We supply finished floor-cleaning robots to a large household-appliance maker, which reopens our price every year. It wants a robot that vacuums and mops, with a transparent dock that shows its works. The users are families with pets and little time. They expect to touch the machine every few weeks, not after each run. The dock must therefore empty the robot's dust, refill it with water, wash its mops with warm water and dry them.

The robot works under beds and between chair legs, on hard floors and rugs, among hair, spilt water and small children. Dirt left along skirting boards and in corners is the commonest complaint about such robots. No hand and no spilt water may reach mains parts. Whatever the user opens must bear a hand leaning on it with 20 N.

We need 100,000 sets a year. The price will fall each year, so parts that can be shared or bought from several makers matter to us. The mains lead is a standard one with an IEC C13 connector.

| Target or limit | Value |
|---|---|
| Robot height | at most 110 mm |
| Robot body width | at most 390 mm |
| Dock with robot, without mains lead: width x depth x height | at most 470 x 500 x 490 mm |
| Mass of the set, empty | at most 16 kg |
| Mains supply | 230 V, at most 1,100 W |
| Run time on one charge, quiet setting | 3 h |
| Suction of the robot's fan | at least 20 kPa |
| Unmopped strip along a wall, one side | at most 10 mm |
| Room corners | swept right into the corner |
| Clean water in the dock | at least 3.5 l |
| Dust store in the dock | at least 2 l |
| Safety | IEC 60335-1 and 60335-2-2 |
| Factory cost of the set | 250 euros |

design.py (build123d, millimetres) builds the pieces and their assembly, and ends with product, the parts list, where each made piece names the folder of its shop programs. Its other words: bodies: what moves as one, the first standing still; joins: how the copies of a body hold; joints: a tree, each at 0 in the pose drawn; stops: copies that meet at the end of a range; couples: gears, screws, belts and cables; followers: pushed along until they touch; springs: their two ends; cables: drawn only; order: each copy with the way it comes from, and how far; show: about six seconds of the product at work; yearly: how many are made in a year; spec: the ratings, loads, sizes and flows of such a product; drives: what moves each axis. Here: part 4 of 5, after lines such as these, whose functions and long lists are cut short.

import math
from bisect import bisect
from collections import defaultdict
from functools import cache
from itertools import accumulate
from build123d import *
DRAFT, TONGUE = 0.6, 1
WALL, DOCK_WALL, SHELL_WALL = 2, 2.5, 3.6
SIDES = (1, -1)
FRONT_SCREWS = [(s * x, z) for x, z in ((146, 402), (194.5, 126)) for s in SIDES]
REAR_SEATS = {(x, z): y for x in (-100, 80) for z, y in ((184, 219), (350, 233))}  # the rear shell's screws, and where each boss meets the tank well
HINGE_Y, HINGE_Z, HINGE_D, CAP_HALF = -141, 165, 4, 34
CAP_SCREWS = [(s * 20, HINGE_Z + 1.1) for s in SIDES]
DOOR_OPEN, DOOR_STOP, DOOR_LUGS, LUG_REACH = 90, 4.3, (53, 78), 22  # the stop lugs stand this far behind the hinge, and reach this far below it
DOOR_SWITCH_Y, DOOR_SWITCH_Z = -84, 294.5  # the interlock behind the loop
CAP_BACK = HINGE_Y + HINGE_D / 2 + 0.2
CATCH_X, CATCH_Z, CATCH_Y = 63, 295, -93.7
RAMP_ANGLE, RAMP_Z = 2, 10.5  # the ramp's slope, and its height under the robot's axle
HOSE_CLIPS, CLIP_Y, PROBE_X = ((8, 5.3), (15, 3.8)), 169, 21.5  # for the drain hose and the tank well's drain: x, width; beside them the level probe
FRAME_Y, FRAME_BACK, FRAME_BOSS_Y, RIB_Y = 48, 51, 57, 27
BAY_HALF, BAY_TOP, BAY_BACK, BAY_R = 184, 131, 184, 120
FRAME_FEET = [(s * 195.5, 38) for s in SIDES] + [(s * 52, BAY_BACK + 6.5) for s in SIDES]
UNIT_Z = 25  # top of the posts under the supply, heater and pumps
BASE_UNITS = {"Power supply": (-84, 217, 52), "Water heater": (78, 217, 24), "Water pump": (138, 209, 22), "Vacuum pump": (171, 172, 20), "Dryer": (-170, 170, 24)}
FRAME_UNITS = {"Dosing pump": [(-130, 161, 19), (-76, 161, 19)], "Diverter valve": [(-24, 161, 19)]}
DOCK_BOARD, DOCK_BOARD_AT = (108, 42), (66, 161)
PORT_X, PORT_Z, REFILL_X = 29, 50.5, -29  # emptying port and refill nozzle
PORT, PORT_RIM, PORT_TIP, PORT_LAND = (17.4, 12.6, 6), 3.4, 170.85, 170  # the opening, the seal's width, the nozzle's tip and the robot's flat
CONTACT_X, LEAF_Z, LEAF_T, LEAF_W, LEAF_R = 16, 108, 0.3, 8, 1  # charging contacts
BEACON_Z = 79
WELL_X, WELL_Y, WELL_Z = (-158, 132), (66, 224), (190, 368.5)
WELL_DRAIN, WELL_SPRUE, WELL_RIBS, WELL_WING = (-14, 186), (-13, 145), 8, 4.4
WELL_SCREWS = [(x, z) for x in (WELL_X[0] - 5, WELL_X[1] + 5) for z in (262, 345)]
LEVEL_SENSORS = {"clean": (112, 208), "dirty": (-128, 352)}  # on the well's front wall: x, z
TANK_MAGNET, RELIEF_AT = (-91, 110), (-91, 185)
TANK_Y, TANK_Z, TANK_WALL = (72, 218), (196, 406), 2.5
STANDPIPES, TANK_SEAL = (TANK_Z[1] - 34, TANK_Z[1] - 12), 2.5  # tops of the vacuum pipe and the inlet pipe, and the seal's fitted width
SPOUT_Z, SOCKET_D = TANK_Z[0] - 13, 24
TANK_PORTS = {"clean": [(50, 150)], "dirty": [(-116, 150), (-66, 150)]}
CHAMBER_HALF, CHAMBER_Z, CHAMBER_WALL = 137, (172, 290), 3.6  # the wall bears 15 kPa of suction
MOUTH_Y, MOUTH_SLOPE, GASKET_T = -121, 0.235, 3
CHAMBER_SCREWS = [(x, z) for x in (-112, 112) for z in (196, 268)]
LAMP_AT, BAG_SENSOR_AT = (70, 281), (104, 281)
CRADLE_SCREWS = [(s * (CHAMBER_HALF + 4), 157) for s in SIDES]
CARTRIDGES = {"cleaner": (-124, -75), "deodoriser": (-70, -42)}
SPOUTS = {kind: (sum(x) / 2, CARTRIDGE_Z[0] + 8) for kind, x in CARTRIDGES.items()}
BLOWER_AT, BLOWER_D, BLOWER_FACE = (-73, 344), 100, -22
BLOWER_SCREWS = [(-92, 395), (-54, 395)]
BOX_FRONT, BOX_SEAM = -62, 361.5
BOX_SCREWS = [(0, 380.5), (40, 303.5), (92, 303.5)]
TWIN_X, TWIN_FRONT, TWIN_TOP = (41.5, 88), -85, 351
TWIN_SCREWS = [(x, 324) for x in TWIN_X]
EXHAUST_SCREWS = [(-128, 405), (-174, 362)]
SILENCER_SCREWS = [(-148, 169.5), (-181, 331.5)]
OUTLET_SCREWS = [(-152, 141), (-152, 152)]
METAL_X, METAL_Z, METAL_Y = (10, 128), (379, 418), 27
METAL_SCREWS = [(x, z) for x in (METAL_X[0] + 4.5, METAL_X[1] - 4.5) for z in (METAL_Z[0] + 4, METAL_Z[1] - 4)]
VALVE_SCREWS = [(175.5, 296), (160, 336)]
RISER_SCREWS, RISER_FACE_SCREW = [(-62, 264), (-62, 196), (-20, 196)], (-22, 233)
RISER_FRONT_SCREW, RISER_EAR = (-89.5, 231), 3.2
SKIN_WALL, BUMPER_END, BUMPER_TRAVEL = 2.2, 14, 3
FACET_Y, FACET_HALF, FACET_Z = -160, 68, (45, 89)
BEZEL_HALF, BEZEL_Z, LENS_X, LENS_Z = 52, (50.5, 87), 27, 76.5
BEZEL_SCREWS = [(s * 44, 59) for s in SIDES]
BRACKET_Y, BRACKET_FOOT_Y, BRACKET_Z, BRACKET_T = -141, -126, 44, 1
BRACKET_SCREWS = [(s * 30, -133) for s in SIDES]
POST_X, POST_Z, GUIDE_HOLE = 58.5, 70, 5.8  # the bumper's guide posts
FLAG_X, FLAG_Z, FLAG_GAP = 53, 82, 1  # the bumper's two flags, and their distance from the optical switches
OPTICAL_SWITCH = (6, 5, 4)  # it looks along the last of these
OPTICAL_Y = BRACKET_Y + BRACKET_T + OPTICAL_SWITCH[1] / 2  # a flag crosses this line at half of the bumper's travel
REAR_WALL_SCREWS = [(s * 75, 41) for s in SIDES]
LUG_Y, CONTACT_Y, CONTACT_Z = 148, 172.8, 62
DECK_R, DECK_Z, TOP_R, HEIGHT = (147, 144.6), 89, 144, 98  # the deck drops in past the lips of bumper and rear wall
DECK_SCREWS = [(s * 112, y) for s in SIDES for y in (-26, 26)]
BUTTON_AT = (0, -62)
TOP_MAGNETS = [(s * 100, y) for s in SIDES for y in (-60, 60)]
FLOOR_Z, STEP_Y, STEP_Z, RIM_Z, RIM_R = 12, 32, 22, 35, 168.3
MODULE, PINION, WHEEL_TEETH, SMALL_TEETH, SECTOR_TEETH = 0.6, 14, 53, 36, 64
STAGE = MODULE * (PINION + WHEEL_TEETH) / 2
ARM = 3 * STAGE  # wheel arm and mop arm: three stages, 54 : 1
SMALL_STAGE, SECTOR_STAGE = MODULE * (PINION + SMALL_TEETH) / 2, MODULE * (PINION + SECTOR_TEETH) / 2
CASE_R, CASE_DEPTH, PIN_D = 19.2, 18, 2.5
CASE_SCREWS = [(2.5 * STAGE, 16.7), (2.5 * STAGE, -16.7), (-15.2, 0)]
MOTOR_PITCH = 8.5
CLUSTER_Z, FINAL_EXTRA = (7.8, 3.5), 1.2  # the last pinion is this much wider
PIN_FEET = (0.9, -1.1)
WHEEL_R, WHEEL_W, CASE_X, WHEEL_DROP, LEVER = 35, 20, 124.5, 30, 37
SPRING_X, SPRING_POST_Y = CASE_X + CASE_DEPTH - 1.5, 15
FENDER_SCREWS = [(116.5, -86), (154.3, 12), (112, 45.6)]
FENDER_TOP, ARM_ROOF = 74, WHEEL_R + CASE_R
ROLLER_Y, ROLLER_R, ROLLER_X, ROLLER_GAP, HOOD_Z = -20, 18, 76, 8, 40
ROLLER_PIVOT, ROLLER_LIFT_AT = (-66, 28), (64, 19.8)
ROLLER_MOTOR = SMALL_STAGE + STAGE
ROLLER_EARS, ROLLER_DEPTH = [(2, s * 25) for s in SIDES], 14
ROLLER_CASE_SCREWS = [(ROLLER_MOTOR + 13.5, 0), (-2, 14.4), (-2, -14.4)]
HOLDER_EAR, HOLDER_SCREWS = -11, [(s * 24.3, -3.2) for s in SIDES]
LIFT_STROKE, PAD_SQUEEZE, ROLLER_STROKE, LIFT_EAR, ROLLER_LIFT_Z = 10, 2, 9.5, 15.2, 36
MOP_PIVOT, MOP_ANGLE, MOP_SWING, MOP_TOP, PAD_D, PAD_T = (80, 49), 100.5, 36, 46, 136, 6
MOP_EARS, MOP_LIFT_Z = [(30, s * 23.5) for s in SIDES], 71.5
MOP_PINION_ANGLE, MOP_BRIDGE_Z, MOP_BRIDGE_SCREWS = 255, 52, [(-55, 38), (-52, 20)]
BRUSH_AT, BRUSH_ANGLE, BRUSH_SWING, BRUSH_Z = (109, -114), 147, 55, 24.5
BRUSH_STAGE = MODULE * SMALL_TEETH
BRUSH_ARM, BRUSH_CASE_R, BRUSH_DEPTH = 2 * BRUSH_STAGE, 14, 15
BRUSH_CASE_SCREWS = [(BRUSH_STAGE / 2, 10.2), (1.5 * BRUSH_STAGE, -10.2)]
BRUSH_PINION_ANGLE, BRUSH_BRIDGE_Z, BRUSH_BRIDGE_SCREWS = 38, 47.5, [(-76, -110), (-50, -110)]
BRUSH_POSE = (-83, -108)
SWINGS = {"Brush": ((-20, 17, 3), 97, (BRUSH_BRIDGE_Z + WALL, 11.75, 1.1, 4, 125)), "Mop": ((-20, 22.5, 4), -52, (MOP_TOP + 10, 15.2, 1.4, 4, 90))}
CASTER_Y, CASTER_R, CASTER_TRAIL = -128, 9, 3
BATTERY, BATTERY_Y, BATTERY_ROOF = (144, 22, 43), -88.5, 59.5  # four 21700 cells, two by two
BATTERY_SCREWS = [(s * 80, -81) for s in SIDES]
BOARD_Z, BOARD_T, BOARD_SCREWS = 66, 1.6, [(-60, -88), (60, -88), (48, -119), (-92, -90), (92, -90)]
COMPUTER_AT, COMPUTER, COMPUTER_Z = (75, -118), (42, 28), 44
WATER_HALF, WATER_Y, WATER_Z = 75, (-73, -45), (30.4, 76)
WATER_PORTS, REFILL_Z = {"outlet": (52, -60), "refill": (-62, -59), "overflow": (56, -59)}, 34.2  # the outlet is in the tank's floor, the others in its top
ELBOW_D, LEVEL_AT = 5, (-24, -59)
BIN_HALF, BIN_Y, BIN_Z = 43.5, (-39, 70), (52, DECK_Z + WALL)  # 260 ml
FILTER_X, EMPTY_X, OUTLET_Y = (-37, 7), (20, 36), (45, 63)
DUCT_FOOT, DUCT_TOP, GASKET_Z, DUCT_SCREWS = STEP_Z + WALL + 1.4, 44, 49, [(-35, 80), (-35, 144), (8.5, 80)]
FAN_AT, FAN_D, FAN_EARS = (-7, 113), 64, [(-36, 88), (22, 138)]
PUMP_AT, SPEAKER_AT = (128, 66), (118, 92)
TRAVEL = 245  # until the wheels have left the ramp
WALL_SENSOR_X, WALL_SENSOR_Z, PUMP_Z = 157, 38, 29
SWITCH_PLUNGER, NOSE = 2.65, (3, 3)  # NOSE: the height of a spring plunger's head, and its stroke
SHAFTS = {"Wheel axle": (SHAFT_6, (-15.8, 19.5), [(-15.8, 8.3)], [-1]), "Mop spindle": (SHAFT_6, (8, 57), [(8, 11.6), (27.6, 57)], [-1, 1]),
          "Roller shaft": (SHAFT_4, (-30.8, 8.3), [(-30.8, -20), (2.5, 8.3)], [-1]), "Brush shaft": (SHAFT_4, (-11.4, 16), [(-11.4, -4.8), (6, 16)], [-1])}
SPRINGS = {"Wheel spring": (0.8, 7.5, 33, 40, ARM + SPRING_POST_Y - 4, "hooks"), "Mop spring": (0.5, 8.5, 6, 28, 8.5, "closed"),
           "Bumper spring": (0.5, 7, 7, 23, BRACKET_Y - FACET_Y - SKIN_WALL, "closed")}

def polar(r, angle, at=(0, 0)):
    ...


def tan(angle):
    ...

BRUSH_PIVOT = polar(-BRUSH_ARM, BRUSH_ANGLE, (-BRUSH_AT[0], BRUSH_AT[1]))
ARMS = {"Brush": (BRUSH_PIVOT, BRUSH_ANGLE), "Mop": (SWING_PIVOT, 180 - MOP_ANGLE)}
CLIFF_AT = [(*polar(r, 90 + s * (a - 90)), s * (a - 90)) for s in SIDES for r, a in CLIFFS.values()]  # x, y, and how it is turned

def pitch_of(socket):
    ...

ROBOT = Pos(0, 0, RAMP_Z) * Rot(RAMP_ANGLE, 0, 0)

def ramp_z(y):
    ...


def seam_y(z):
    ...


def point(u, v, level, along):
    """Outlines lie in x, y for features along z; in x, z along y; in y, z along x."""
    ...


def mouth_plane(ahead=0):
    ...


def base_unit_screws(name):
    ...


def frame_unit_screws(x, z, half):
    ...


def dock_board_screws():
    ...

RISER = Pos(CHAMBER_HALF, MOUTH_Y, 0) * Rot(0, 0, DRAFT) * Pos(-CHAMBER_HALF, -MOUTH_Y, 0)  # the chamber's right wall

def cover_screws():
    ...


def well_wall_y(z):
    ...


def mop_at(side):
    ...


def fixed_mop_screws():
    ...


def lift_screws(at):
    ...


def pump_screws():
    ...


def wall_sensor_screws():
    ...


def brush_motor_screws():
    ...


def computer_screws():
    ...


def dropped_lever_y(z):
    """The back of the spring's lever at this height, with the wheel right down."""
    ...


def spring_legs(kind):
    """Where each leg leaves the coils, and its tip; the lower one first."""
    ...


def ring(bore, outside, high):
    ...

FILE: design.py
@cache
def make_output_outer_ring():
    return ring(13, 19, 5)


@cache
def make_roller_inner_ring():
    return ring(4, 5.6, 4)


@cache
def make_roller_outer_ring():
    return ring(5.7, 9, 4)


@cache
def make_door_magnet():
    return ring(0, 6, 3)


@cache
def make_top_magnet():
    return ring(0, 6, 2)


def coil(name):
    wire_d, outside, _, _, fitted, _ = SPRINGS[name]
    return ring(outside - 2 * wire_d, outside, fitted)


@cache
def make_wheel_spring():
    return coil("Wheel spring")


@cache
def make_mop_spring():
    return coil("Mop spring")


@cache
def make_bumper_spring():
    return coil("Bumper spring")


# ---------------------------------------------------------------- where each copy stands, and how it gets there
places, bodies = defaultdict(list), defaultdict(list, dock=[])
joins, joints, couples, drives, followers, stops, springs, order = ([] for _ in range(8))

HERE, UP, DOWN, AHEAD, BEHIND, LEFT, RIGHT = Location(), (0, 0, 1), (0, 0, -1), (0, -1, 0), (0, 1, 0), (1, 0, 0), (-1, 0, 0)  # as the robot sees it


def spot(frame, *at):
    return [round(v, 3) for v in (frame * Pos(*at)).position]


def heading(frame, way):
    return [round(v, 5) for v in (frame * Pos(*way)).position - frame.position]


def facing(at, z_dir, x_dir=None):
    return Plane(at, x_dir=x_dir or ((0, 1, 0) if abs(z_dir[0]) > 0.9 else (1, 0, 0)), z_dir=z_dir).location


def put(piece, body, at=HERE):
    places[piece].append(at)
    bodies[body].append(f"{piece}-{len(places[piece])}")
    return bodies[body][-1]


def step(copies, frame=HERE, way=None, travel=40):
    return {"put": copies if isinstance(copies, list) else [copies], **({"from": heading(frame, way), "travel": travel} if way else {})}


def group(name, steps):
    order.append({"group": name, "steps": steps})
    return "@" + name


def screws(piece, body, frame, spots, level, way, travel=12):
    """Screws whose heads lie at the level, on the side that `way` points to."""
    along = "xyz"[[abs(v) for v in way].index(1)]
    return step([put(piece, body, frame * facing(point(*s, level, along), way)) for s in spots], frame, way, travel)


def hinge(name, on, frame, at=(0, 0, 0), axis=UP, **more):
    joints.append({"name": name, "type": "hinge", "on": on, "moves": name, "at": spot(frame, *at), "axis": heading(frame, axis), **more})


def slide(name, on, frame, at, axis, stroke, start=0, **more):
    joints.append({"name": name, "type": "slide", "on": on, "moves": name, "at": spot(frame, *at), "axis": heading(frame, axis), "range": [start, stroke], **more})


def meshed(turned, teeth, toward, mate):
    """The angle of a gear of `mate` teeth that lies toward that angle from one that stands at `turned`."""
    return toward + 180 - (180 - (toward - turned) * teeth) / mate


def mesh(follows, drive, gears, teeth):
    couples.append({"follows": follows, "drive": drive, "ratio": -teeth[1] / teeth[0], "between": gears})


def drive(joint, by, rated, peak, speed):
    drives.append({"joint": joint, "by": by, "rated": rated, "peak": peak, "speed": speed})


def gearbox(name, body, case_piece, frame, shaft_piece, shaft_body, shaft_at):
    """The 54 : 1 drive of a wheel or a mop: its steps, its case and its motor."""
    case, cover = put(case_piece, body, frame), put("Case cover", body, frame)
    outer, inner = put("Output outer ring", body, frame * Pos(ARM, 0, -2)), put("Output inner ring", name, frame * Pos(ARM, 0, -2))
    gears, turned, last = [put("Output gear", name, frame * Pos(ARM, 0, 0))], 0, name
    hinge(name, body, frame, (ARM, 0, 0))
    for k, stage in ((2, f"{name} second gear"), (1, f"{name} first gear"), (0, f"{name} motor")):
        turned = meshed(turned, WHEEL_TEETH, 180, PINION)
        gears.append(put(("Pinion", "Cluster gear", "Final cluster")[k], stage, frame * Pos(k * STAGE, 0, CLUSTER_Z[k - 1] if k else 12.5) * Rot(0, 0, turned)))
        hinge(stage, body, frame, (k * STAGE, 0, 10))
        mesh(stage, last, gears[:-3:-1], (PINION, WHEEL_TEETH))
        last = stage
    motor = [put("Drive motor", body, frame), put("Drive rotor", last, frame * Rot(0, 0, turned))]
    pins = [put(name, body, frame * Pos(k * STAGE, 0, foot)) for k, name, foot in zip((1, 2), ("Long pin", "Final pin"), PIN_FEET)]
    bar = put(shaft_piece, shaft_body, shaft_at)
    joins.extend([[outer, case, "press"], [gears[0], inner, "press"], [gears[-1], motor[1], "press"], *([pin, case, "press"] for pin in pins)])
    steps = [step(case), step([outer, inner], frame, UP), step(motor, frame, DOWN), screws("Motor screw", body, frame, [(0, s * MOTOR_PITCH) for s in SIDES], 1.9, UP),
             step(pins, frame, UP), *(step(gear, frame, UP) for gear in gears), step(bar, frame, UP, 70), step(cover, frame, UP), screws("Small screw", body, frame, CASE_SCREWS, CASE_DEPTH + WALL, UP)]
    return steps, case, motor


def wheel_module(side, hand):
    frame, arm, name = ROBOT * facing((side * CASE_X, -ARM, WHEEL_R), (side, 0, 0)), f"{hand} suspension", f"{hand} wheel"
    hub_at = frame * Pos(ARM, 0, 0)
    hinge(arm, "travel", ROBOT, (side * CASE_X, -ARM, WHEEL_R), (-1, 0, 0), range=[0, WHEEL_DROP], after={"travel": TRAVEL}, lifted=True, holds_by="load")
    steps, case, motor = gearbox(name, arm, f"{hand.title()} wheel case", frame, "Wheel axle", name, hub_at)
    hub, tyre = put("Wheel hub", name, hub_at), put("Tyre", name, hub_at)
    joins.append([tyre, hub, "press"])
    wheel = group(f"{name} with tyre", [step(hub), step(tyre, frame, DOWN)])
    module = group(f"{name} module", steps + [step(wheel, frame, DOWN), screws("Hub screw", name, hub_at, [(0, 0)], -18, DOWN)])
    fender = put(f"{hand.title()} fender", "travel", ROBOT)
    ends = [(side * SPRING_X, y, WHEEL_R + LEVER) for y in (-ARM + 4, SPRING_POST_Y)]
    spring = put("Wheel spring", "travel", ROBOT * facing(ends[0], BEHIND))
    high = ARM_ROOF + 2.6 + 2.9  # the lever presses the switch in the last 2.5 of the wheel's drop
    switch = put("Microswitch", "travel", ROBOT * facing((side * SPRING_X, dropped_lever_y(high + 1) + SWITCH_PLUNGER, high), BEHIND, (0, 0, -side)))
    joins.append([switch, fender, "glue"])
    springs.append({"copy": spring, "from": [arm, spot(ROBOT, *ends[0])], "to": ["travel", spot(ROBOT, *ends[1])]})
    stops.extend({"joint": arm, "at": at, "between": [case, fender]} for at in (0, WHEEL_DROP))
    drive(name, motor, 0.5, 0.65, 490)  # 11.5 mN m x 54 x 0.86; the bridge's shunt limits the peak, at 1.3 A
    return [step(module, ROBOT, UP, 90), step(fender, ROBOT, UP, 70), screws("Screw", "travel", ROBOT, [(side * x, y) for x, y in FENDER_SCREWS], RIM_Z + WALL, UP), step(switch, ROBOT, UP), step(spring, ROBOT, UP)]


def lift_motor(name, on, frame, tip, way, stroke, start=0):
    """A linear actuator. Its plunger's tip lies `tip` under the flange, and moves `way`."""
    motor = [put("Lift motor", on, frame), put("Lift plunger", name, frame * Pos(0, 0, -tip))]
    slide(name, on, frame, (0, 0, 0), way, stroke, start)
    drive(name, motor, 20, 30, 8)
    return motor


def swing_motor(kind, swing, angle, carrier, sector_z, z, feet, torque, speed):
    """What swings an arm: its sector, the bridge with the gearmotor, and its spring. `carrier` is the arm's copy with the post."""
    (pivot, arm_angle), arm, ring_body, name = ARMS[kind], f"{kind.lower()} arm", f"{kind.lower()} swing", f"{kind.lower()} arm motor"
    frame, coils = ROBOT * facing((*polar(SECTOR_STAGE, angle, pivot), z + WALL), DOWN, (*polar(1, angle), 0)), ROBOT * Pos(*pivot, SWINGS[kind][2][0])
    turned = Rot(0, 0, angle - meshed(arm_angle, SECTOR_TEETH, angle, PINION))
    gear, spring = put(f"{kind} sector", ring_body, ROBOT * Pos(*pivot, sector_z) * Rot(0, 0, arm_angle)), put(f"{kind} arm spring", "travel", coils)
    plate, pinion = put(f"{kind} bridge", "travel", ROBOT), put("Pinion", name, frame * Pos(0, 0, 3.4) * turned)
    motor = [put("Swing motor", "travel", frame), put("Swing motor shaft", name, frame * turned)]
    hinge(ring_body, "travel", ROBOT, (*pivot, sector_z), range=[0, swing])
    hinge(name, "travel", frame, axis=DOWN)
    mesh(name, ring_body, [pinion, gear], (PINION, SECTOR_TEETH))
    followers.append({"joint": arm, "between": [carrier, gear], "toward": 1})
    fixed, moving = (spot(coils, *tip) for _, tip in spring_legs(kind))
    springs.append({"copy": spring, "from": ["travel", fixed], "to": [arm, moving]})
    joins.append([pinion, motor[1], "press"])
    drive(ring_body, motor, torque, 2 * torque, speed)
    unit = group(f"{arm} bridge", [step(plate), step(motor, frame, DOWN), screws("Swing screw", "travel", frame, [(0, s * 4.5) for s in SIDES], WALL, UP), step(pinion, frame, UP)])
    return [step(gear, ROBOT, UP, 60), step(unit, ROBOT, UP, 60), screws("Screw", "travel", ROBOT, feet, z + WALL, UP), step(spring, ROBOT, UP, 50)]


def mop_module(side, hand):
    pivot, angle, name = (side * MOP_PIVOT[0], MOP_PIVOT[1]), 90 + side * (MOP_ANGLE - 90), f"{hand} mop"
    body, lift, plunger = "travel" if side > 0 else "mop arm", f"{name} spindle", f"{name} lift"
    frame, axis = ROBOT * facing((*pivot, MOP_TOP), DOWN, (*polar(1, angle), 0)), ROBOT * Pos(*mop_at(side)) * Rot(0, 0, angle)
    if side < 0:
        hinge(body, "travel", ROBOT, (*pivot, MOP_TOP), range=[0, MOP_SWING])
    steps, case, motor = gearbox(name, body, "Fixed mop case" if side > 0 else "Swinging mop case", frame, "Mop spindle", lift, axis)
    slide(lift, name, axis, (0, 0, MOP_TOP), UP, LIFT_STROKE, -PAD_SQUEEZE)
    top, seat = SHAFTS["Mop spindle"][1][1], MOP_TOP + 2.5
    shim = put("Spring shim", name, axis * Pos(0, 0, seat - 0.5))  # the spring stands on the bearing, not on the gear
    spring, washer = put("Mop spring", name, axis * Pos(0, 0, seat)), put("Wide washer", lift, axis * Pos(0, 0, top))
    crown, lifter = axis * Pos(0, 0, top + 0.8), axis * Pos(0, 0, MOP_LIFT_Z) * Rot(0, 0, 90)
    head = step([put("Spring plunger", lift, crown), put("Spring plunger nose", lift, crown)], axis, UP, 12)
    pusher = lift_motor(plunger, body, lifter, MOP_LIFT_Z - top - 0.8 - sum(NOSE), UP, LIFT_STROKE, -PAD_SQUEEZE)
    springs.append({"copy": spring, "from": [name, spot(axis, 0, 0, seat)], "to": [lift, spot(axis, 0, 0, top)]})
    followers.append({"joint": lift, "between": [head["put"][1], pusher[1]], "toward": 1})
    drive(name, motor, 0.3, 0.6, 1080)
    module = group(f"{name} drive", steps + [step(shim, axis, UP), step(spring, axis, UP), step(washer, axis, UP), head, step(pusher, axis, UP), screws("Small screw", body, lifter, lift_screws((0, 0)), WALL, UP)])
    hold = [screws("Small screw", body, ROBOT, fixed_mop_screws(), MOP_TOP - CASE_DEPTH + WALL, UP)] if side > 0 else swing_motor("Mop", MOP_SWING, MOP_PINION_ANGLE, case, MOP_TOP + 0.05, MOP_BRIDGE_Z, MOP_BRIDGE_SCREWS, 0.3, 45)
    plate, cloth = put("Mop disc", lift, axis), put("Mop pad", lift, axis)
    joins.append([cloth, plate, "glue"])  # hook-and-loop
    pad_steps = [step(group(f"{name} pad", [step(plate), step(cloth, axis, DOWN)]), axis, DOWN), screws("Hub screw", lift, axis, [(0, 0)], PAD_T, DOWN)]
    return [step(module, ROBOT, UP, 90), *hold], pad_steps


def roller_half(side, hand):
    frame, body, name = ROBOT * facing((side * ROLLER_X, ROLLER_Y, ROLLER_R), (side, 0, 0), UP), "roller housing", f"{hand} roller"
    first = meshed(0, SMALL_TEETH, 0, PINION)
    last = meshed(first, WHEEL_TEETH, 0, PINION)
    case, cover, pin = put(f"{hand.title()} roller case", body, frame), put("Roller cover", body, frame), put("Short pin", body, frame * Pos(SMALL_STAGE, 0, 1))
    holder = put("Roller holder", body, frame)
    bearings = [[put("Roller outer ring", body, frame * Pos(0, 0, z)), put("Roller inner ring", name, frame * Pos(0, 0, z))] for z in (-1.5, -20)]
    bar, core, sleeve, gear = put("Roller shaft", name, frame), put("Roller core", name, frame), put("Roller sleeve", name, frame), put("Small gear", name, frame * Pos(0, 0, DOCK_WALL))
    cluster = put("Cluster gear", f"{name} gear", frame * Pos(SMALL_STAGE, 0, 4) * Rot(0, 0, first))
    motor_at = frame * Pos(ROLLER_MOTOR, 0, 0)
    motor, pinion = [put("Roller motor", body, motor_at), put("Roller rotor", f"{name} motor", motor_at * Rot(0, 0, last))], put("Pinion", f"{name} motor", motor_at * Pos(0, 0, 8.7) * Rot(0, 0, last))
    for joint, x in ((name, 0), (f"{name} gear", SMALL_STAGE), (f"{name} motor", ROLLER_MOTOR)):
        hinge(joint, body, frame, (x, 0, 0))
    mesh(f"{name} gear", name, [cluster, gear], (PINION, SMALL_TEETH))
    mesh(f"{name} motor", f"{name} gear", [pinion, cluster], (PINION, WHEEL_TEETH))
    joins.extend([[pin, case, "press"], [gear, bar, "press"], [pinion, motor[1], "press"], [sleeve, core, "press"], *([b[0], holder, "press"] for b in bearings)])
    drive(name, motor, 0.055, 0.13, 7200)
    roller, spindle = group(f"{name} with vanes", [step(core), step(sleeve, frame, DOWN, 80)]), group(f"{name} shaft with gear", [step(bar), step(gear, frame, UP)])
    half = group(f"{name} drive", [
        step(case), step(motor, frame, DOWN), screws("Motor screw", body, motor_at, [(0, s * MOTOR_PITCH) for s in SIDES], DOCK_WALL, UP),
        step(pin, frame, UP), step(cluster, frame, UP), step(pinion, frame, UP), step(cover, frame, UP), screws("Small screw", body, frame, ROLLER_CASE_SCREWS, ROLLER_DEPTH + WALL, UP)])
    spare = group(f"{name} with holder", [step(holder), step(bearings[0], frame, UP), step(bearings[1], frame, DOWN), step(spindle, frame, UP, 60), step(roller, frame, DOWN), screws("Brush screw", name, frame, [(0, 0)], -33, DOWN, 50)])
    from_below = [step(spare, ROBOT, DOWN, 50), screws("Brush screw", body, frame, HOLDER_SCREWS, HOLDER_EAR, (-1, 0, 0))]
    return [step(half, frame, UP, 90), screws("Small screw", body, frame, ROLLER_EARS, DOCK_WALL, UP)], case, from_below


def roller_module():
    hinge("roller housing", "travel", ROBOT, (0, *ROLLER_PIVOT), (1, 0, 0), range=[0, 6.5])  # lifts the rollers by 5
    hood, lip = put("Roller hood", "roller housing", ROBOT), put("Roller lip", "roller housing", ROBOT * Pos(0, ROLLER_Y + 24.5, 1))
    (left, case, left_roller), (right, _, right_roller) = roller_half(1, "left"), roller_half(-1, "right")
    pusher = lift_motor("roller lift", "travel", ROBOT * facing((*ROLLER_LIFT_AT, ROLLER_LIFT_Z), DOWN), 2.12, DOWN, ROLLER_STROKE)
    followers.append({"joint": "roller housing", "between": [case, pusher[1]], "toward": -1})
    inserts = [put("Insert", "roller housing", ROBOT * facing((s * (ROLLER_X + x), ROLLER_Y + v, ROLLER_R + HOLDER_EAR + WALL), DOWN)) for s in SIDES for v, x in HOLDER_SCREWS]
    joins.extend([[lip, hood, "glue"], *([insert, hood, "press"] for insert in inserts)])
    module = group("roller module", [step(hood), step([lip, *inserts], ROBOT, DOWN), *left, *right])
    return [step(pusher, ROBOT, UP, 60), screws("Small screw", "travel", ROBOT, lift_screws(ROLLER_LIFT_AT), ROLLER_LIFT_Z, UP), step(module, ROBOT, UP, 90)], left_roller + right_roller


def side_brushes():
    left, right = (ROBOT * Pos(s * BRUSH_AT[0], BRUSH_AT[1], 0) * Rot(0, 0, a) for s, a in zip(SIDES, BRUSH_POSE))
    seat = ROBOT * facing((*BRUSH_AT, STEP_Z + WALL), DOWN)
    fixed = [put("Brush motor", "travel", seat), put("Brush motor shaft", "left brush", seat * Rot(0, 0, -BRUSH_POSE[0]))]
    hinge("left brush", "travel", left, (0, 0, 18))
    frame, body = ROBOT * Pos(*BRUSH_PIVOT, BRUSH_Z) * Rot(0, 0, BRUSH_ANGLE), "brush arm"
    hinge(body, "travel", frame, range=[0, BRUSH_SWING])
    out = BRUSH_POSE[1] - BRUSH_ANGLE
    middle = meshed(out, SMALL_TEETH, 180, SMALL_TEETH)
    first = meshed(middle, SMALL_TEETH, 180, SMALL_TEETH)
    arm, lid, pin = put("Brush arm", body, frame), put("Brush arm lid", body, frame), put("Short pin", body, frame * Pos(BRUSH_STAGE, 0, 2))
    names = ("right brush motor", "right brush idler", "right brush")
    gears = [put(piece, name, frame * Pos(k * BRUSH_STAGE, 0, 6) * Rot(0, 0, a)) for k, (piece, name, a) in enumerate(zip(("Small gear", "Idler gear", "Small gear"), names, (first, middle, out)))]
    bar, top = put("Brush shaft", names[2], frame * Pos(BRUSH_ARM, 0, 0) * Rot(0, 0, out)), frame * facing((0, 0, BRUSH_DEPTH + WALL), DOWN, BEHIND)
    moving = [put("Brush motor", body, top), put("Brush motor shaft", names[0], top * Rot(0, 0, 90 - first))]
    for k, name in enumerate(names):
        hinge(name, body, frame, (k * BRUSH_STAGE, 0, 9))
    for k in (1, 0):
        mesh(names[k], names[k + 1], gears[k:k + 2], (SMALL_TEETH, SMALL_TEETH))
    joins.extend([[pin, arm, "press"], [gears[0], moving[1], "press"], [gears[2], bar, "press"]])
    drive("left brush", fixed, 0.05, 0.15, 1200)
    drive("right brush", moving, 0.05, 0.14, 1200)
    driven = group("brush arm lid with motor", [step(lid), step(moving, frame, UP), screws("Face screw", body, top, [(0, s * 5.5) for s in SIDES], WALL, UP), step(gears[0], frame, DOWN)])
    spindle = group("brush shaft with gear", [step(bar), step(gears[2], frame, UP)])
    unit = group("brush arm drive", [step(arm), step(pin, frame, UP), step(gears[1], frame, UP), step(spindle, frame, UP), step(driven, frame, UP), screws("Small screw", body, frame, BRUSH_CASE_SCREWS, BRUSH_DEPTH + WALL, UP)])
    drive_steps = [step(fixed, ROBOT, UP, 60), screws("Face screw", "travel", ROBOT, brush_motor_screws(), STEP_Z, DOWN), step(unit, ROBOT, UP, 70),
                   *swing_motor("Brush", BRUSH_SWING, BRUSH_PINION_ANGLE, lid, BRUSH_Z + BRUSH_DEPTH + WALL + 0.05, BRUSH_BRIDGE_Z, BRUSH_BRIDGE_SCREWS, 0.3, 60)]
    return drive_steps, [s for name, at in (("left brush", left), ("right brush", right)) for s in (step(put("Side brush", name, at), ROBOT, DOWN), screws("Brush screw", name, at, [(0, 0)], 11, DOWN))]


def caster():
    frame = ROBOT * Pos(0, CASTER_Y, 0)
    hinge("caster", "travel", frame, (0, 0, 30))
    hinge("caster wheel", "caster", frame, (0, CASTER_TRAIL, CASTER_R), (1, 0, 0))
    fork, wheel = put("Caster fork", "caster", frame), put("Caster wheel", "caster wheel", frame * facing((0, CASTER_TRAIL, CASTER_R), (1, 0, 0)))
    pin = put("Long pin", "caster", frame * facing((-9, CASTER_TRAIL, CASTER_R), (1, 0, 0)))
    joins.append([pin, fork, "press"])
    unit = group("caster with wheel", [step(fork), step(wheel, frame, DOWN), step(pin, frame, (1, 0, 0))])
    return [step(unit, frame, DOWN), step(put("Wide washer", "caster", frame * Pos(0, 0, 36)), frame, UP), screws("Screw", "caster", frame, [(0, 0)], 36.8, UP)]


def nose():
    """Sensor bracket, bezel and bumper, put on as one."""
    posts, back = [(s * POST_X, POST_Z) for s in SIDES], BRACKET_Y + BRACKET_T
    slide("bumper", "travel", ROBOT, (0, FACET_Y, POST_Z), BEHIND, BUMPER_TRAVEL)
    bezel, bracket, bumper, lidar, lamps = put("Bezel", "travel", ROBOT), put("Sensor bracket", "travel", ROBOT), put("Bumper", "bumper", ROBOT), put("Lidar", "travel", ROBOT), put("Lamp bar", "travel", ROBOT)
    cameras = [put("Camera", "travel", ROBOT * facing((s * LENS_X, BRACKET_Y, LENS_Z), AHEAD)) for s in SIDES]
    coils = [put("Bumper spring", "travel", ROBOT * facing((x, BRACKET_Y, z), AHEAD)) for x, z in posts]
    washers = [put("Stop washer", "bumper", ROBOT * facing((x, back + 0.1, z), BEHIND)) for x, z in posts]
    switches = [put("Optical switch", "travel", ROBOT * facing((s * (FLAG_X - FLAG_GAP - OPTICAL_SWITCH[2]), OPTICAL_Y, FLAG_Z), (s, 0, 0), UP)) for s in SIDES]
    springs.extend({"copy": c, "from": ["travel", spot(ROBOT, x, BRACKET_Y, z)], "to": ["bumper", spot(ROBOT, x, FACET_Y + SKIN_WALL, z)]} for c, (x, z) in zip(coils, posts))
    stops.extend([{"joint": "bumper", "at": 0, "between": [washers[0], bracket]}, {"joint": "bumper", "at": BUMPER_TRAVEL, "between": [bumper, "Rear wall-1"]}])
    joins.extend([[lamps, bezel, "glue"], [lidar, bezel, "glue"], *([c, bezel, "glue"] for c in cameras), *([s, bracket, "glue"] for s in switches)])
    unit = group("nose", [step(bezel), step([*cameras, lidar, lamps], ROBOT, BEHIND), step(bracket, ROBOT, BEHIND), screws("Small screw", "travel", ROBOT, BEZEL_SCREWS, back, BEHIND), step(switches, ROBOT, BEHIND),
                          step(coils, ROBOT, AHEAD), step(bumper, ROBOT, AHEAD, 200), step(washers, ROBOT, BEHIND), screws("Small screw", "bumper", ROBOT, posts, back + 0.9, BEHIND)])
    return [step(unit, ROBOT, AHEAD, 220), screws("Screw", "travel", ROBOT, BRACKET_SCREWS, BRACKET_Z + BRACKET_T, UP, 60)]


def robot():
    body, floor, top = "travel", FLOOR_Z + WALL, DECK_Z + WALL
    slide(body, "dock", ROBOT, (0, 0, 0), (0, -1, tan(RAMP_ANGLE / 2)), TRAVEL, lifts_off=True, comes_out=True, after={"left mop lift": LIFT_STROKE, "right mop lift": LIFT_STROKE})
    fit = lambda piece, *at, turned=0: put(piece, body, ROBOT * Pos(*(at or (0, 0, 0))) * Rot(0, 0, turned))
    chassis = fit("Chassis")
    cliffs = [fit("Cliff sensor", x, y, STEP_Z + WALL, turned=a) for x, y, a in CLIFF_AT]
    speaker = put("Speaker", body, ROBOT * facing((*SPEAKER_AT, STEP_Z + WALL), DOWN))
    steps = [step(chassis), step([*cliffs, speaker], ROBOT, UP), *caster(), step(fit("Battery", 0, BATTERY_Y, floor), ROBOT, DOWN, 60), step(fit("Battery cover"), ROBOT, DOWN), screws("Screw", body, ROBOT, BATTERY_SCREWS, FLOOR_Z, DOWN)]
    housing, rollers = roller_module()
    steps += housing + wheel_module(1, "left") + wheel_module(-1, "right")
    (brush_drives, brushes), (left_mop, left_pad), (right_mop, right_pad) = side_brushes(), mop_module(1, "left"), mop_module(-1, "right")
    steps += brush_drives + left_mop + right_mop

    duct, fan_seal, gasket = fit("Fan duct"), fit("Fan seal", *FAN_AT, DUCT_TOP), fit("Bin gasket", 0, 0, GASKET_Z)
    floor_seal = fit("Duct gasket", 0, 0, STEP_Z + WALL)
    fan_at = ROBOT * Pos(*FAN_AT, DUCT_TOP + 2.5)
    fan = [put("Fan housing", body, fan_at), put("Impeller", "fan", fan_at)]
    hinge("fan", body, fan_at, (0, 0, 20))
    drive("fan", fan, 0.012, 0.02, 360000)
    unit = group("fan with duct", [step(duct), step([fan_seal, gasket], ROBOT, UP), step(fan, ROBOT, UP), screws("Small screw", body, ROBOT, FAN_EARS, DUCT_TOP + 8, UP)])
    steps += [step(floor_seal, ROBOT, UP, 70), step(unit, ROBOT, UP, 70), screws("Screw", body, ROBOT, DUCT_SCREWS, STEP_Z, DOWN)]

    water, water_top, throat = fit("Water tank"), fit("Water tank top"), put("Throat seal", "roller housing", ROBOT * Pos(0, 0, HOOD_Z))
    outlet = put("Hose elbow", body, ROBOT * facing((*WATER_PORTS["outlet"], WATER_Z[0] - 2), DOWN, (*polar(1, 15), 0)))
    elbows, level = [fit("Hose elbow", *WATER_PORTS[port], WATER_Z[1], turned=90) for port in ("refill", "overflow")], fit("Level sensor", *LEVEL_AT, WATER_Z[1])
    joins.extend([[outlet, water, "press"], [level, water_top, "press"], *([elbow, water_top, "press"] for elbow in elbows)])
    vessel = group("water tank", [step(water), step(water_top, ROBOT, UP), step(outlet, ROBOT, DOWN), step([*elbows, level], ROBOT, UP)])
    steps += [step(vessel, ROBOT, UP, 70), screws("Screw", body, ROBOT, BATTERY_SCREWS, BATTERY_ROOF + WALL, UP), step(throat, ROBOT, UP, 60)]
    steps += [step(fit("Mop pump", *PUMP_AT, PUMP_Z), ROBOT, UP, 70), screws("Small screw", body, ROBOT, pump_screws(), PUMP_Z + WALL, UP)]
    sensors = [fit("Wall sensor", x, y, WALL_SENSOR_Z, turned=180 * (x < 0)) for x, y in wall_sensor_screws()]
    steps += [step(sensors, ROBOT, UP, 60), screws("Small screw", body, ROBOT, wall_sensor_screws(), WALL_SENSOR_Z + WALL, UP)]
    steps += [step(fit("Computer", *COMPUTER_AT, COMPUTER_Z), ROBOT, UP, 60), screws("Small screw", body, ROBOT, computer_screws(), COMPUTER_Z + BOARD_T, UP), *nose()]
    steps += [{"put": [fit("Main board", 0, 0, BOARD_Z)], "path": [heading(ROBOT, way) for way in ((0, 0, 19), (0, 16, 0), (0, 0, 30))]}, screws("Small screw", body, ROBOT, BOARD_SCREWS, BOARD_Z + BOARD_T, UP)]

    contacts = [(s * CONTACT_X, CONTACT_Z - 8) for s in SIDES]
    plates = [put("Charging plate", body, ROBOT * facing((x, CONTACT_Y, z), BEHIND, (-1, 0, 0))) for x, z in contacts]
    wall, valve, homing = fit("Rear wall"), fit("Refill valve", REFILL_X, 0, REFILL_Z), put("Homing sensor", body, ROBOT * facing((0, CONTACT_Y - WALL, CONTACT_Z), BEHIND))
    joins.extend([[valve, wall, "glue"], [homing, wall, "glue"]])
    steps += [step(group("rear wall with valve", [step(wall), step([valve, homing], ROBOT, AHEAD, 180)]), ROBOT, BEHIND, 180), screws("Screw", body, ROBOT, REAR_WALL_SCREWS, LUG_Y + DOCK_WALL, BEHIND, 25), step(plates, ROBOT, BEHIND), screws("Small screw", body, ROBOT, contacts, CONTACT_Y + 0.5, BEHIND)]

    # Every lead is plugged in from above before the deck goes on; the button's has a loop for that.
    deck, button = fit("Deck"), fit("Button", *BUTTON_AT, DECK_Z)
    seated = [fit("Top magnet", x, y, top + 0.4) for x, y in TOP_MAGNETS]
    steps += [step(group("deck with button", [step(deck), step([button, *seated], ROBOT, UP)]), ROBOT, UP), screws("Screw", body, ROBOT, DECK_SCREWS, top, UP)]

    box, media, lid, clear = fit("Bin"), fit("Filter"), fit("Bin lid"), fit("Clear top")
    flap = fit("Emptying flap", sum(EMPTY_X) / 2, sum(OUTLET_Y) / 2, BIN_Z[0] - 2)
    magnets = [fit("Top magnet", x, y, HEIGHT - 4.4) for x, y in TOP_MAGNETS]
    steps += [step(group("bin", [step(box), step(flap, ROBOT, DOWN), step(media, ROBOT, UP), step(lid, ROBOT, UP)]), ROBOT, UP, 60), step(group("clear top", [step(clear), step(magnets, ROBOT, DOWN)]), ROBOT, UP)]
    joins.extend([*([c, chassis, "press"] for c in cliffs), [speaker, chassis, "glue"], [gasket, duct, "glue"], [fan_seal, duct, "glue"], [water_top, water, "weld"], [throat, "Roller hood-1", "glue"], [button, deck, "press"],
                  [media, box, "press"], [lid, box, "press"], [box, deck, "rests"], *([m, clear, "glue"] for m in magnets), *([m, deck, "glue"] for m in seated), *([m, s, "magnet"] for m, s in zip(magnets, seated))])
    joins.extend([[floor_seal, chassis, "glue"], [flap, box, "glue"]])  # the flap along its front edge only, so that it bends open
    return group("robot", steps + rollers + brushes + left_pad + right_pad)

def dock():
    body, face = "dock", FRAME_Y - DOCK_WALL
    fit = lambda piece, at=HERE: put(piece, body, at)
    mounted = lambda copy, spots, travel=180: [step(copy, HERE, AHEAD, travel), screws("Screw", body, HERE, spots, face, AHEAD)]
    base, ramp, washboard, channel = fit("Base"), fit("Ramp"), fit("Washboard", ROBOT), fit("Jet channel", ROBOT)
    steps = [step(base), step(ramp, HERE, DOWN), step(group("washboard with channel", [step(washboard), step(channel, ROBOT, DOWN)]), HERE, UP)]
    for name, (x, y, half) in BASE_UNITS.items():
        steps += [step(fit(name, Pos(x, y, UNIT_Z)), HERE, UP), screws("Screw", body, HERE, base_unit_screws(name), UNIT_Z + DOCK_WALL, UP)]

    frame, seal, beacon = fit("Frame"), fit("Port seal", facing((PORT_X, PORT_TIP, PORT_Z), heading(ROBOT, AHEAD))), fit("Beacon", facing((0, BAY_BACK + DOCK_WALL, BEACON_Z), BEHIND))
    nozzle, probe = fit("Refill nozzle", facing((REFILL_X, BAY_BACK + 0.3, PORT_Z), AHEAD)), fit("Level probe", Pos(PROBE_X, CLIP_Y, 19.6))
    leaves = [fit("Contact leaf", facing((s * CONTACT_X, BAY_BACK + 0.3, LEAF_Z), AHEAD, (-1, 0, 0))) for s in SIDES]
    fitted = [step(frame), step([seal, nozzle, *leaves], HERE, AHEAD, 200), step(probe, HERE, UP, 14), screws("Small screw", body, HERE, [(s * CONTACT_X, LEAF_Z) for s in SIDES], BAY_BACK + 0.3 - LEAF_T, AHEAD), step(beacon, HERE, BEHIND)]
    for name, units in FRAME_UNITS.items():
        for x, z, half in units:
            fitted += [step(fit(name, facing((x, FRAME_BOSS_Y, z), BEHIND)), HERE, BEHIND, 160), screws("Screw", body, HERE, frame_unit_screws(x, z, half), FRAME_BOSS_Y + DOCK_WALL, BEHIND)]
    fitted += [step(fit("Dock board", DOCK_BOARD_PLACE), HERE, BEHIND, 160), screws("Small screw", body, HERE, dock_board_screws(), FRAME_BOSS_Y + BOARD_T, BEHIND)]
    steps += [step(group("frame with its fittings", fitted), HERE, UP, 120), *(screws("Screw", body, HERE, [at], ramp_z(at[1]) - DOCK_WALL, DOWN, 25) for at in FRAME_FEET)]
    air_hose = fit("Drying hose")
    steps.append({"put": [air_hose], "in_place": "threaded"})
    joins.extend([[channel, washboard, "weld"], [nozzle, frame, "press"], [probe, frame, "press"], [air_hose, "Dryer-1", "press"], [air_hose, washboard, "press"]])

    motor_at = facing((BLOWER_AT[0], FRAME_Y, BLOWER_AT[1]), AHEAD)
    housing, mount, blower, hood = fit("Blower housing"), fit("Blower ring", motor_at), fit("Blower", motor_at), fit("Perforated hood")
    steps += mounted(group("blower", [step(housing), step(mount, HERE, BEHIND, 80), step(blower, HERE, BEHIND, 80), step(hood, HERE, AHEAD)]), BLOWER_SCREWS)
    steps += mounted(fit("Exhaust duct"), EXHAUST_SCREWS) + mounted(fit("Outlet duct"), OUTLET_SCREWS) + mounted(fit("Side silencer"), SILENCER_SCREWS)
    box, blocks = fit("Silencer box"), [fit("Resonator", Pos(x, 0, 0)) for x in TWIN_X]
    steps += mounted(group("silencer", [step(box), step(blocks, HERE, AHEAD), screws("Screw", body, HERE, TWIN_SCREWS, BOX_FRONT + DOCK_WALL, BEHIND, 125)]), BOX_SCREWS)
    steps += [step(fit("Blower cover"), HERE, AHEAD, 120), screws("Small screw", body, HERE, cover_screws(), BLOWER_FACE - WALL, AHEAD)]

    radio = fit("Radio module", facing((69, FRAME_Y, sum(METAL_Z) / 2), AHEAD))
    chamber, lamp = fit("Chamber"), fit("UV lamp", facing((LAMP_AT[0], face, LAMP_AT[1]), AHEAD))
    outlet = fit("Outlet gasket", Pos(BLOWER_AT[0], MOUTH_Y, CHAMBER_Z[1]) * Rot(-DRAFT, 0, 0) * Pos(0, -MOUTH_Y, 0))
    nipples = {kind: fit("Cartridge socket", facing((x, face, z), BEHIND)) for kind, (x, z) in SPOUTS.items()}
    interlock = fit("Microswitch", facing((0, DOOR_SWITCH_Y, DOOR_SWITCH_Z), BEHIND, UP))
    bag_sensor = fit("Optical switch", facing((BAG_SENSOR_AT[0], face, BAG_SENSOR_AT[1]), AHEAD))
    joins.extend([part, chamber, "glue"] for part in (outlet, interlock, bag_sensor))
    lined = group("chamber with gasket and sockets", [step(chamber), step([outlet, interlock], HERE, UP), step([*nipples.values(), bag_sensor], HERE, AHEAD, 190)])
    steps += [step(radio, HERE, AHEAD), step(fit("Metal cover"), HERE, AHEAD), screws("Small screw", body, HERE, METAL_SCREWS, METAL_Y - WALL, AHEAD), *mounted(lined, CHAMBER_SCREWS), step(lamp, HERE, AHEAD, 170)]
    riser, riser_back = fit("Riser", RISER), fit("Riser back", RISER)
    duct = group("dust riser", [step(riser_back), step(riser, RISER, (1, 0, 0)), screws("Small screw", body, RISER, [RISER_FACE_SCREW], CHAMBER_HALF + WALL + 33, (1, 0, 0))])
    hose = fit("Suction hose")
    steps += [{"put": [duct], "path": [heading(RISER, (0, 56, -21.6)), heading(RISER, (0, 290, 0))]}, *mounted(fit("Air valve"), VALVE_SCREWS)]
    steps += [screws("Small screw", body, RISER, RISER_SCREWS, CHAMBER_HALF + WALL, (1, 0, 0)), screws("Small screw", body, RISER, [RISER_FRONT_SCREW], CHAMBER_HALF + RISER_EAR, (1, 0, 0)), {"put": [hose], "in_place": "threaded"}]

    bag, gasket = fit("Dust bag"), fit("Door gasket", mouth_plane().location)
    catches = [fit("Door magnet", facing((s * CATCH_X, CATCH_Y + 3, CATCH_Z), AHEAD)) for s in SIDES]
    steps += [step(bag, RISER, AHEAD, 180), step([gasket, *catches], HERE, AHEAD)]
    for kind in CARTRIDGES:
        bottle, cap = fit(f"{kind.title()} cartridge"), fit(f"{kind.title()} cap")
        valve = fit("Cartridge valve", facing((SPOUTS[kind][0], FRAME_BACK + 3, SPOUTS[kind][1]), AHEAD))
        joins.extend([[cap, bottle, "weld"], [valve, cap, "press"], [cap, nipples[kind], "press"], [nipples[kind], chamber, "press"]])
        steps.append(step(group(f"{kind} cartridge", [step(cap), step(valve, HERE, AHEAD), step(bottle, HERE, AHEAD)]), HERE, AHEAD, 190))
    door, magnets = put("Door", "door"), [put("Door magnet", "door", facing((s * CATCH_X, CATCH_Y - 0.3, CATCH_Z), AHEAD)) for s in SIDES]
    hinge("door", body, HERE, (0, HINGE_Y, HINGE_Z), (1, 0, 0), range=[0, DOOR_OPEN], holds_by="hand")  # two pairs of magnets hold it shut, and it lies open on its lugs
    hung = [step(fit("Cradle")), step(group("door with magnets", [step(door), step(magnets, HERE, BEHIND)]), HERE, AHEAD), step(fit("Hinge cap"), HERE, AHEAD), screws("Small screw", body, HERE, CAP_SCREWS, CAP_BACK + WALL, BEHIND)]
    steps += [step(group("cradle with door", hung), HERE, (0, -1, -0.015), 220), screws("Screw", body, HERE, CRADLE_SCREWS, face, AHEAD)]

    shell, trim = fit("Front shell"), fit("Arch trim")
    steps += [step(group("front shell with trim", [step(shell), step(trim, HERE, AHEAD)]), HERE, AHEAD, 260), *(screws("Small screw", body, HERE, [at], seam_y(at[1]) + 1.7, BEHIND, 40) for at in FRONT_SCREWS)]
    well, rear, panel = fit("Tank well"), fit("Rear shell"), fit("Back panel")
    sockets = [fit("Tank socket", Pos(*p, SPOUT_Z)) for ports in TANK_PORTS.values() for p in ports]
    joins.extend([s, well, "press"] for s in sockets)
    on_wall = Plane((0, WELL_Y[0], WELL_Z[1]), x_dir=(1, 0, 0), z_dir=(0, -1, -tan(DRAFT))).location
    sensors = [fit("Level sensor", on_wall * Pos(x, z - WELL_Z[1], 0)) for x, z in LEVEL_SENSORS.values()]
    hall = fit("Hall sensor", facing((*TANK_MAGNET, WELL_Z[0]), DOWN))
    joins.extend([s, well, "glue"] for s in (*sensors, hall))
    tub = group("well with sockets and sensors", [step(well), step(sockets, HERE, UP, 190), step(sensors, HERE, AHEAD), step(hall, HERE, DOWN)])
    steps += [step(tub, HERE, BEHIND, 200), *(screws("Screw", body, HERE, [(x, z)], 2 * WELL_Y[0] + WELL_WING - well_wall_y(z), BEHIND) for x, z in WELL_SCREWS)]
    steps += [step(group("rear shell with panel", [step(rear), step(panel, HERE, AHEAD, 260)]), HERE, BEHIND, 260), *(screws("Screw", body, HERE, [at], y + DOCK_WALL, BEHIND, 40) for at, y in REAR_SEATS.items())]
    for kind in TANK_PORTS:
        vessel, cap = fit(f"{kind.title()} tank"), fit(f"{kind.title()} cap")
        if kind == "clean":
            valve, way, cover, more = fit("Foot valve", Pos(*TANK_PORTS[kind][0], SPOUT_Z)), DOWN, cap, []
            joins.append([cap, vessel, "rests"])
        else:
            valve, way, band = fit("Float valve", Pos(*TANK_PORTS[kind][0], STANDPIPES[0])), UP, fit("Tank seal", Pos(0, 0, TANK_Z[1] - 3))
            relief, magnet = fit("Relief valve", Pos(*RELIEF_AT, TANK_Z[1])), fit("Door magnet", Pos(*TANK_MAGNET, TANK_Z[0] - 3))
            cover, more = group("dirty cap with seal", [step(cap), step(band, HERE, DOWN), step(relief, HERE, UP)]), [step(magnet, HERE, DOWN)]
            joins.extend([[band, cap, "press"], [band, vessel, "press"], [relief, cap, "press"], [magnet, vessel, "press"]])
        joins.extend([[valve, vessel, "press"], [vessel, well, "rests"]])
        steps.append(step(group(f"{kind} tank", [step(vessel), step(valve, HERE, way), *more, step(cover, HERE, UP)]), HERE, UP, 270))
    lid = fit("Tank lid")
    stops.extend([{"joint": "door", "at": 0, "between": [door, gasket]}, {"joint": "door", "at": DOOR_OPEN, "between": [door, "Cradle-1"]}])
    joins.extend([[ramp, base, "press"], [washboard, base, "rests"], [seal, frame, "glue"], [beacon, frame, "glue"], [radio, frame, "glue"], [lamp, chamber, "glue"], [riser, riser_back, "weld"], [hose, frame, "press"], [hose, riser_back, "press"],
                  [mount, housing, "press"], [blower, mount, "press"], [hood, housing, "glue"], [bag, chamber, "press"], [gasket, chamber, "glue"], [trim, shell, "glue"], [panel, rear, "press"], [lid, rear, "rests"],
                  *([m, chamber, "glue"] for m in catches), *([m, door, "glue"] for m in magnets)])
    return steps + [step(lid, HERE, (0, 0.08, 1), 90)]


DOCK_BOARD_PLACE = facing((DOCK_BOARD_AT[0], FRAME_BOSS_Y, DOCK_BOARD_AT[1]), BEHIND, (-1, 0, 0))
last_steps = dock() + [step(robot(), ROBOT, AHEAD, 420)]
order += last_steps

# ---------------------------------------------------------------- leads and hoses
# Robot rails: the dock's contacts give 16.8 V 2.5 A to the charging switch. The battery gives 14.4 V 10 A through its protection to all drivers; a converter makes 3.3 V 1 A of it, or of the contacts' 16.8 V when the pack has cut out.
# The controller reads the battery's voltage and temperature. Each lead below runs from the socket of its name on the main board:
#   wheel, mop: a DRV8870 bridge each, limited by its shunt to 1.3 and 1.2 A, and encoder inputs; mop arm, brush arm: the same at 0.1 A, homed by their current against a stop peg; mop lift, roller lift: the same at 0.2 A
#   roller, brush: a low-side transistor (5 A) with a flywheel diode, a resettable fuse and a shunt that tells a jam; pump: a transistor and a resettable fuse; fan: battery on three pins each way, speed output and tacho input for its own driver (6 A)
#   cliff, drop, bumper, level, button: one input each; the button stops all drives. homing: two inputs; wall: I2C; computer: battery and serial line, with cameras and lidar on it; lamps, speaker: a transistor each
# Dock rails: 230 V 5 A from the fused inlet, through the supply's relays to blower and heater (both earthed) and dryer; 20 V 3 A and the charging current to the dock board, which makes 3.3 V 0.3 A.
#   pumps, valves, lamp and contacts: a transistor each on the dock board; radio: serial line, Bluetooth to the robot's computer; beacon: two outputs; contacts: a sense line tells that the robot is in
#   door: its switch carries the lamp's 20 V, holds the blower's relay off, and is read; bag, clean level, dirty level, dirty tank, basin level: one input each, without which blower, pumps and heater stay off
# The battery's cores are AWG 16, those on PH sockets AWG 24 or thinner, and those on ZH sockets AWG 26 or 28. Signal cores run with their pair and aren't drawn, and the silicone water hoses stand among the cables
PLUG_HIGH = 7
# name: diameter of a core, the body that it ends on, its way points and its end, and the way it points there
ROBOT_LEADS = {
    "left roller": (1.4, "roller housing", [(69, -49, 85), (52, -32.2, 53.1)], BEHIND),
    "left wheel": (1.4, "left suspension", [(82, -66, 81), (86.5, -60.3, 35)], LEFT),
    "left mop": (1.4, "travel", [(61, -29, 86), (80, 37, 79.8)], BEHIND),
    "left mop lift": (1.2, "travel", [(56, 8, 70), (69, 98.3, 82)], BEHIND),
    "left contact": (1.6, "travel", [(57, -5, 69), (16, 163.3, 68.7)], BEHIND),
    "right roller": (1.4, "roller housing", [(-70, -49, 85), (-52, -32.2, 53.1)], BEHIND),
    "right wheel": (1.4, "right suspension", [(-85, -70, 81), (-86.5, -60.3, 35)], RIGHT),
    "right mop": (1.4, "mop arm", [(-60, -1, 77), (-80, 37, 79.8)], BEHIND),
    "right mop lift": (1.2, "mop arm", [(-60, -77, 81), (-74, 34, 87), (-69, 98.3, 82)], BEHIND),
    "right contact": (1.6, "travel", [(48, -36, 79), (34, 98, 76), (-16, 163.3, 68.7)], BEHIND),
    "fan": (1.4, "travel", [(-49, -25, 79), (-46, 66, 74), (-7, 94, 78)], BEHIND),
    "mop arm": (1.2, "travel", [(-59, -74, 81), (-76, -10, 85), (-86, 26.4, 80)], DOWN),
    "brush arm": (1.2, "travel", [(-61, -117, 85), (-54.3, -123.1, 75.5)], DOWN),
    "computer": (1.0, "travel", [(77, -131, 67), (92.5, -123, 50)], DOWN),
    "pump": (1.2, "travel", [(65, -19, 73), (128, 66, 71)], DOWN),
    "roller lift": (1.2, "travel", [(58, -51, 84), (64, 27.5, 36)], DOWN),
    "left brush": (1.2, "travel", [(78, -122, 83), (109, -114, 60)], DOWN),
    "right brush": (1.2, "brush arm", [(-72.8, -137.5, 77.5)], DOWN),
    "speaker": (1.0, "travel", [(55, -26, 82), (98, 45, 51), (110, 92, 29.5)], LEFT),
    "homing": (1.0, "travel", [(-32, -90, 82), (-47, 51, 66), (-20, 134, 71), (0, 164.8, 62)], BEHIND),
    "level": (1.0, "travel", [(-68, -76, 84), (-34, -59, 78.6)], LEFT),
    "left front cliff": (1.0, "travel", [(53, -139, 58), (34.2, -154.3, 30)], DOWN),
    "left side cliff": (1.0, "travel", [(105, -97, 79), (123, -94.4, 30)], DOWN),
    "left rear cliff": (1.0, "travel", [(98, -50, 85), (145, 4, 76), (150.1, 44.4, 30)], DOWN),
    "right front cliff": (1.0, "travel", [(-43, -130, 80), (-45, -136, 55), (-34.2, -154.3, 30)], DOWN),
    "right side cliff": (1.0, "travel", [(-107, -97, 79), (-123, -94.4, 30)], DOWN),
    "right rear cliff": (1.0, "travel", [(-138, -62, 79), (-150.1, 44.4, 30)], DOWN),
    "left wall": (1.0, "travel", [(99, -90, 79), (158, -18, 56)], DOWN),
    "left drop": (0.8, "travel", [(151, -27, 58), (141, -31.7, 59.7)], AHEAD),
    "left bumper": (0.8, "travel", [(36, -127, 81), (50, -135, FLAG_Z)], AHEAD),
    "right wall": (1.0, "travel", [(-132, -44, 67), (-158, -18, 56)], DOWN),
    "right drop": (0.8, "travel", [(-120, -64, 78), (-138, -27, 65), (-141, -31.7, 59.7)], AHEAD),
    "right bumper": (0.8, "travel", [(-52, -122, 82), (-50, -135, FLAG_Z)], AHEAD),
    "lamps": (0.8, "travel", [(-21, -127, 79), (-1, -139, 58), (0, -157.5, 57)], AHEAD),
    "button": (0.8, "travel", [(48, -130, 84), (0, -68, 86)], BEHIND),
}
ROBOT_LINKS = {  # from unit to unit: diameter, the way it starts, its points, the way it ends
    "tank hose": (4, (0.97, 0.26, 0), [(56.8, -58.7, 25.8), (77, -56, 19), (85, -53, 21), (93, -44, 29), (100, -19, 82), (134, 20, 72), (128, 53, 37)], BEHIND),
    "refill hose": (4, UP, [(-29, 159.5, 40), (-54, 19, 80), (-62, -54, 78.6)], AHEAD),
    "overflow hose": (4, BEHIND, [(56, -54, 78.6), (53, 23, 66), (51, 52, 26)], DOWN),
    "right pad hose": (4, BEHIND, [(124, 79, 37), (-32, 138, 74), (-88, 134, 26)], DOWN),
    "left pad hose": (4, BEHIND, [(132, 79, 37), (97, 127, 44), (88, 134, 26)], DOWN),
    "battery": (2.4, UP, [(2, -115, 67.6), (1, -101, 80), (0, -88.5, 57)], DOWN),
    "left camera": (0.8, BEHIND, [(27, -141, 74), (41, -129, 64), (57.5, -118, 50)], DOWN),
    "right camera": (0.8, BEHIND, [(-27, -141, 74), (-9, -129, 64), (57.5, -114, 50)], DOWN),
    "lidar": (0.8, BEHIND, [(0, -141, 74), (22, -128, 63), (57.5, -109, 50)], DOWN),
}
DOCK_LEADS = {
    "supply": (2.1, "dock", [(-26, 219, 111), (-60, 206, 69)], DOWN),
    "water pump": (1.4, "dock", [(122, 179, 134), (123, 209, 45)], LEFT),
    "vacuum pump": (1.4, "dock", [(156, 159, 128), (171, 185.5, 45)], AHEAD),
    "left contact": (1.6, "dock", [(16, 197, 140), (16, 193.3, 113)], AHEAD),
    "right contact": (1.6, "dock", [(0, 203, 122), (-16, 193.3, 113)], AHEAD),
    "beacon": (1.0, "dock", [(-2, 206, 134), (0, 191.5, 79)], AHEAD),
    "diverter": (1.2, "dock", [(-24, 72, 149)], UP),
    "deodoriser pump": (1.2, "dock", [(-14, 77, 140), (-76, 72, 149)], UP),
    "cleaner pump": (1.2, "dock", [(-42, 75, 144), (-130, 72, 149)], UP),
    "air valve": (1.2, "dock", [(131, 79, 189), (133, 75, 222), (160, 48, 309)], AHEAD),
    "radio": (1.2, "dock", [(62, 60, 207), (141, 53, 368), (70, 48, 398)], AHEAD),
    "lamp": (1.0, "dock", [(67, 62, 207), (70, 45.5, 281)], AHEAD),
    "bag": (0.8, "dock", [(95, 63, 202), (104, 45.5, 281)], AHEAD),
    "door": (1.0, "dock", [(28, 61, 209), (24, 55, 263), (8, 64, 286), (2, -77.5, 294.5)], AHEAD),
    "clean level": (1.0, "dock", [(107, 71, 182), (111, 66, 194), (112, 65.7, 202)], UP),
    "dirty level": (1.0, "dock", [(-12, 63, 203), (-128, 64.2, 346)], UP),
    "dirty tank": (1.0, "dock", [(-91, 110, 187)], UP),
    "basin level": (1.0, "dock", [(33, 230, 72), (15, 206, 38), (21.5, 169, 22.6)], DOWN),
}
DOCK_LINKS = {  # from unit to unit: diameter, the way it starts, its points, the way it ends
    "drain hose": (5.5, (0, -0.15, 0.99), [(8, 169, 6), (8, 168.5, 18), (7, 173, 27), (1, 200, 43), (-21, 216, 103), (-66, 150, 180)], UP),
    "well hose": (4, DOWN, [(-14, 186, 183), (13, 196, 44), (15, 172, 26), (15, 169, 20), (15, 168.5, 10)], DOWN),
    "jet hose": (4, BEHIND, [(-30, 98, 161), (-3, 224, 89), (-4, 205, 45), (0, 159.9, 14)], DOWN),
    "fill hose": (4, (0, 0.71, -0.71), [(-24, 88, 147.5), (-28, 211, 122), (-29, 193, 50.5)], AHEAD),
    "clean hose": (4, DOWN, [(50, 150, 180), (125, 205, 110), (130.5, 209, 90)], DOWN),
    "heater hose": (4, UP, [(145.5, 209, 90), (110, 214, 126), (86.5, 217, 104)], DOWN),
    "hot hose": (4, UP, [(69.5, 217, 104), (60, 202, 126), (-18, 98, 161)], AHEAD),
    "vacuum hose": (4, DOWN, [(-116, 150, 180), (78, 180, 147), (164.2, 172, 88)], DOWN),
    "cleaner hose": (3, BEHIND, [(-99.5, 56.8, 192), (-100, 78, 183), (-119, 122, 169), (-136, 106, 161)], AHEAD),
    "deodoriser hose": (3, BEHIND, [(-56, 56.8, 192), (-51, 83, 179), (-63, 122, 168), (-82, 106, 161)], AHEAD),
    "cleaner dosing hose": (3, BEHIND, [(-124, 106, 161), (-111, 120, 166), (-46, 66, 187), (-27, 84, 184), (-24, 88, 174.5)], DOWN),
    "deodoriser dosing hose": (3, BEHIND, [(-70, 106, 161), (-89, 136, 173), (-85, 102, 184), (-37.5, 88, 161)], LEFT),
    "heater mains": (2.4, UP, [(-50, 222, 69), (-32, 228, 85), (61, 224, 50)], LEFT),
    "heater earth": (2.4, UP, [(-56, 222, 69), (-36, 222, 87), (61.7, 222, 56)], LEFT),
    "blower mains": (2.1, UP, [(-120, 210, 69), (-117, 199, 116), (-102, 63, 194), (-86, 63, 276), (-73, 48, 346)], AHEAD),
    "blower earth": (2.1, UP, [(-114, 210, 69), (-114, 199, 115), (-94, 64, 193), (-78, 63, 273), (-73, 48, 341)], AHEAD),
    "dryer mains": (1.8, UP, [(-120, 224, 69), (-170, 180, 109)], DOWN),
}


def cable(name, d, frame, home, body, first, points, last, plugged=False):
    """A hose, the one core of a contact or an earth, or a pair of cores side by side."""
    spots = [Vector(p) for p in points]
    ways = [Vector(first), *(((b - a).normalized() + (c - b).normalized()).normalized() for a, b, c in zip(spots, spots[1:], spots[2:])), Vector(last)]
    if plugged:  # it leaves its plug straight
        ways[1] = ways[0]
    owners = [home] * (len(spots) - 1) + [body]
    aside = list(accumulate(ways, lambda side, way: (side - way * side.dot(way)).normalized(), initial=Vector(1, 0.1, 0)))[1:]
    cores = {"light grey silicone": 0} if "hose" in name else {"black rubber": 0} if "contact" in name else {"green rubber": 0} if "earth" in name else {"grey rubber": d / 2, "black rubber": -d / 2}
    return [{"d": d, "finish": finish, "through": [[o, spot(frame, *(p + s * shift)), heading(frame, w)] for o, p, s, w in zip(owners, spots, aside, ways)]} for finish, shift in cores.items()]


def harness(frame, home, board, sockets, leads, links):
    """A pair of cores sits on its socket's two supply pins, and the basin probe's on ground and signal. The two contacts share one socket, a pin each."""
    runs = []
    for name, (d, body, points, last) in leads.items():
        x, y, pins = sockets.get(name, sockets["contacts"])
        pin = -2 if name == "fan" else 1 if name == "basin level" else 2 - pins if name in sockets else math.copysign(1, points[-1][0]) * heading(board, LEFT)[0]
        across = x + pin * pitch_of(name if name in sockets else "contacts") / 2
        runs += cable(name, d, frame, home, body, heading(board, UP), [spot(board, across, y, BOARD_T), spot(board, across, y, BOARD_T + PLUG_HIGH), *points], last, True)
    return runs + [core for name, (d, first, points, last) in links.items() for core in cable(name, d, frame, home, home, first, points, last)]
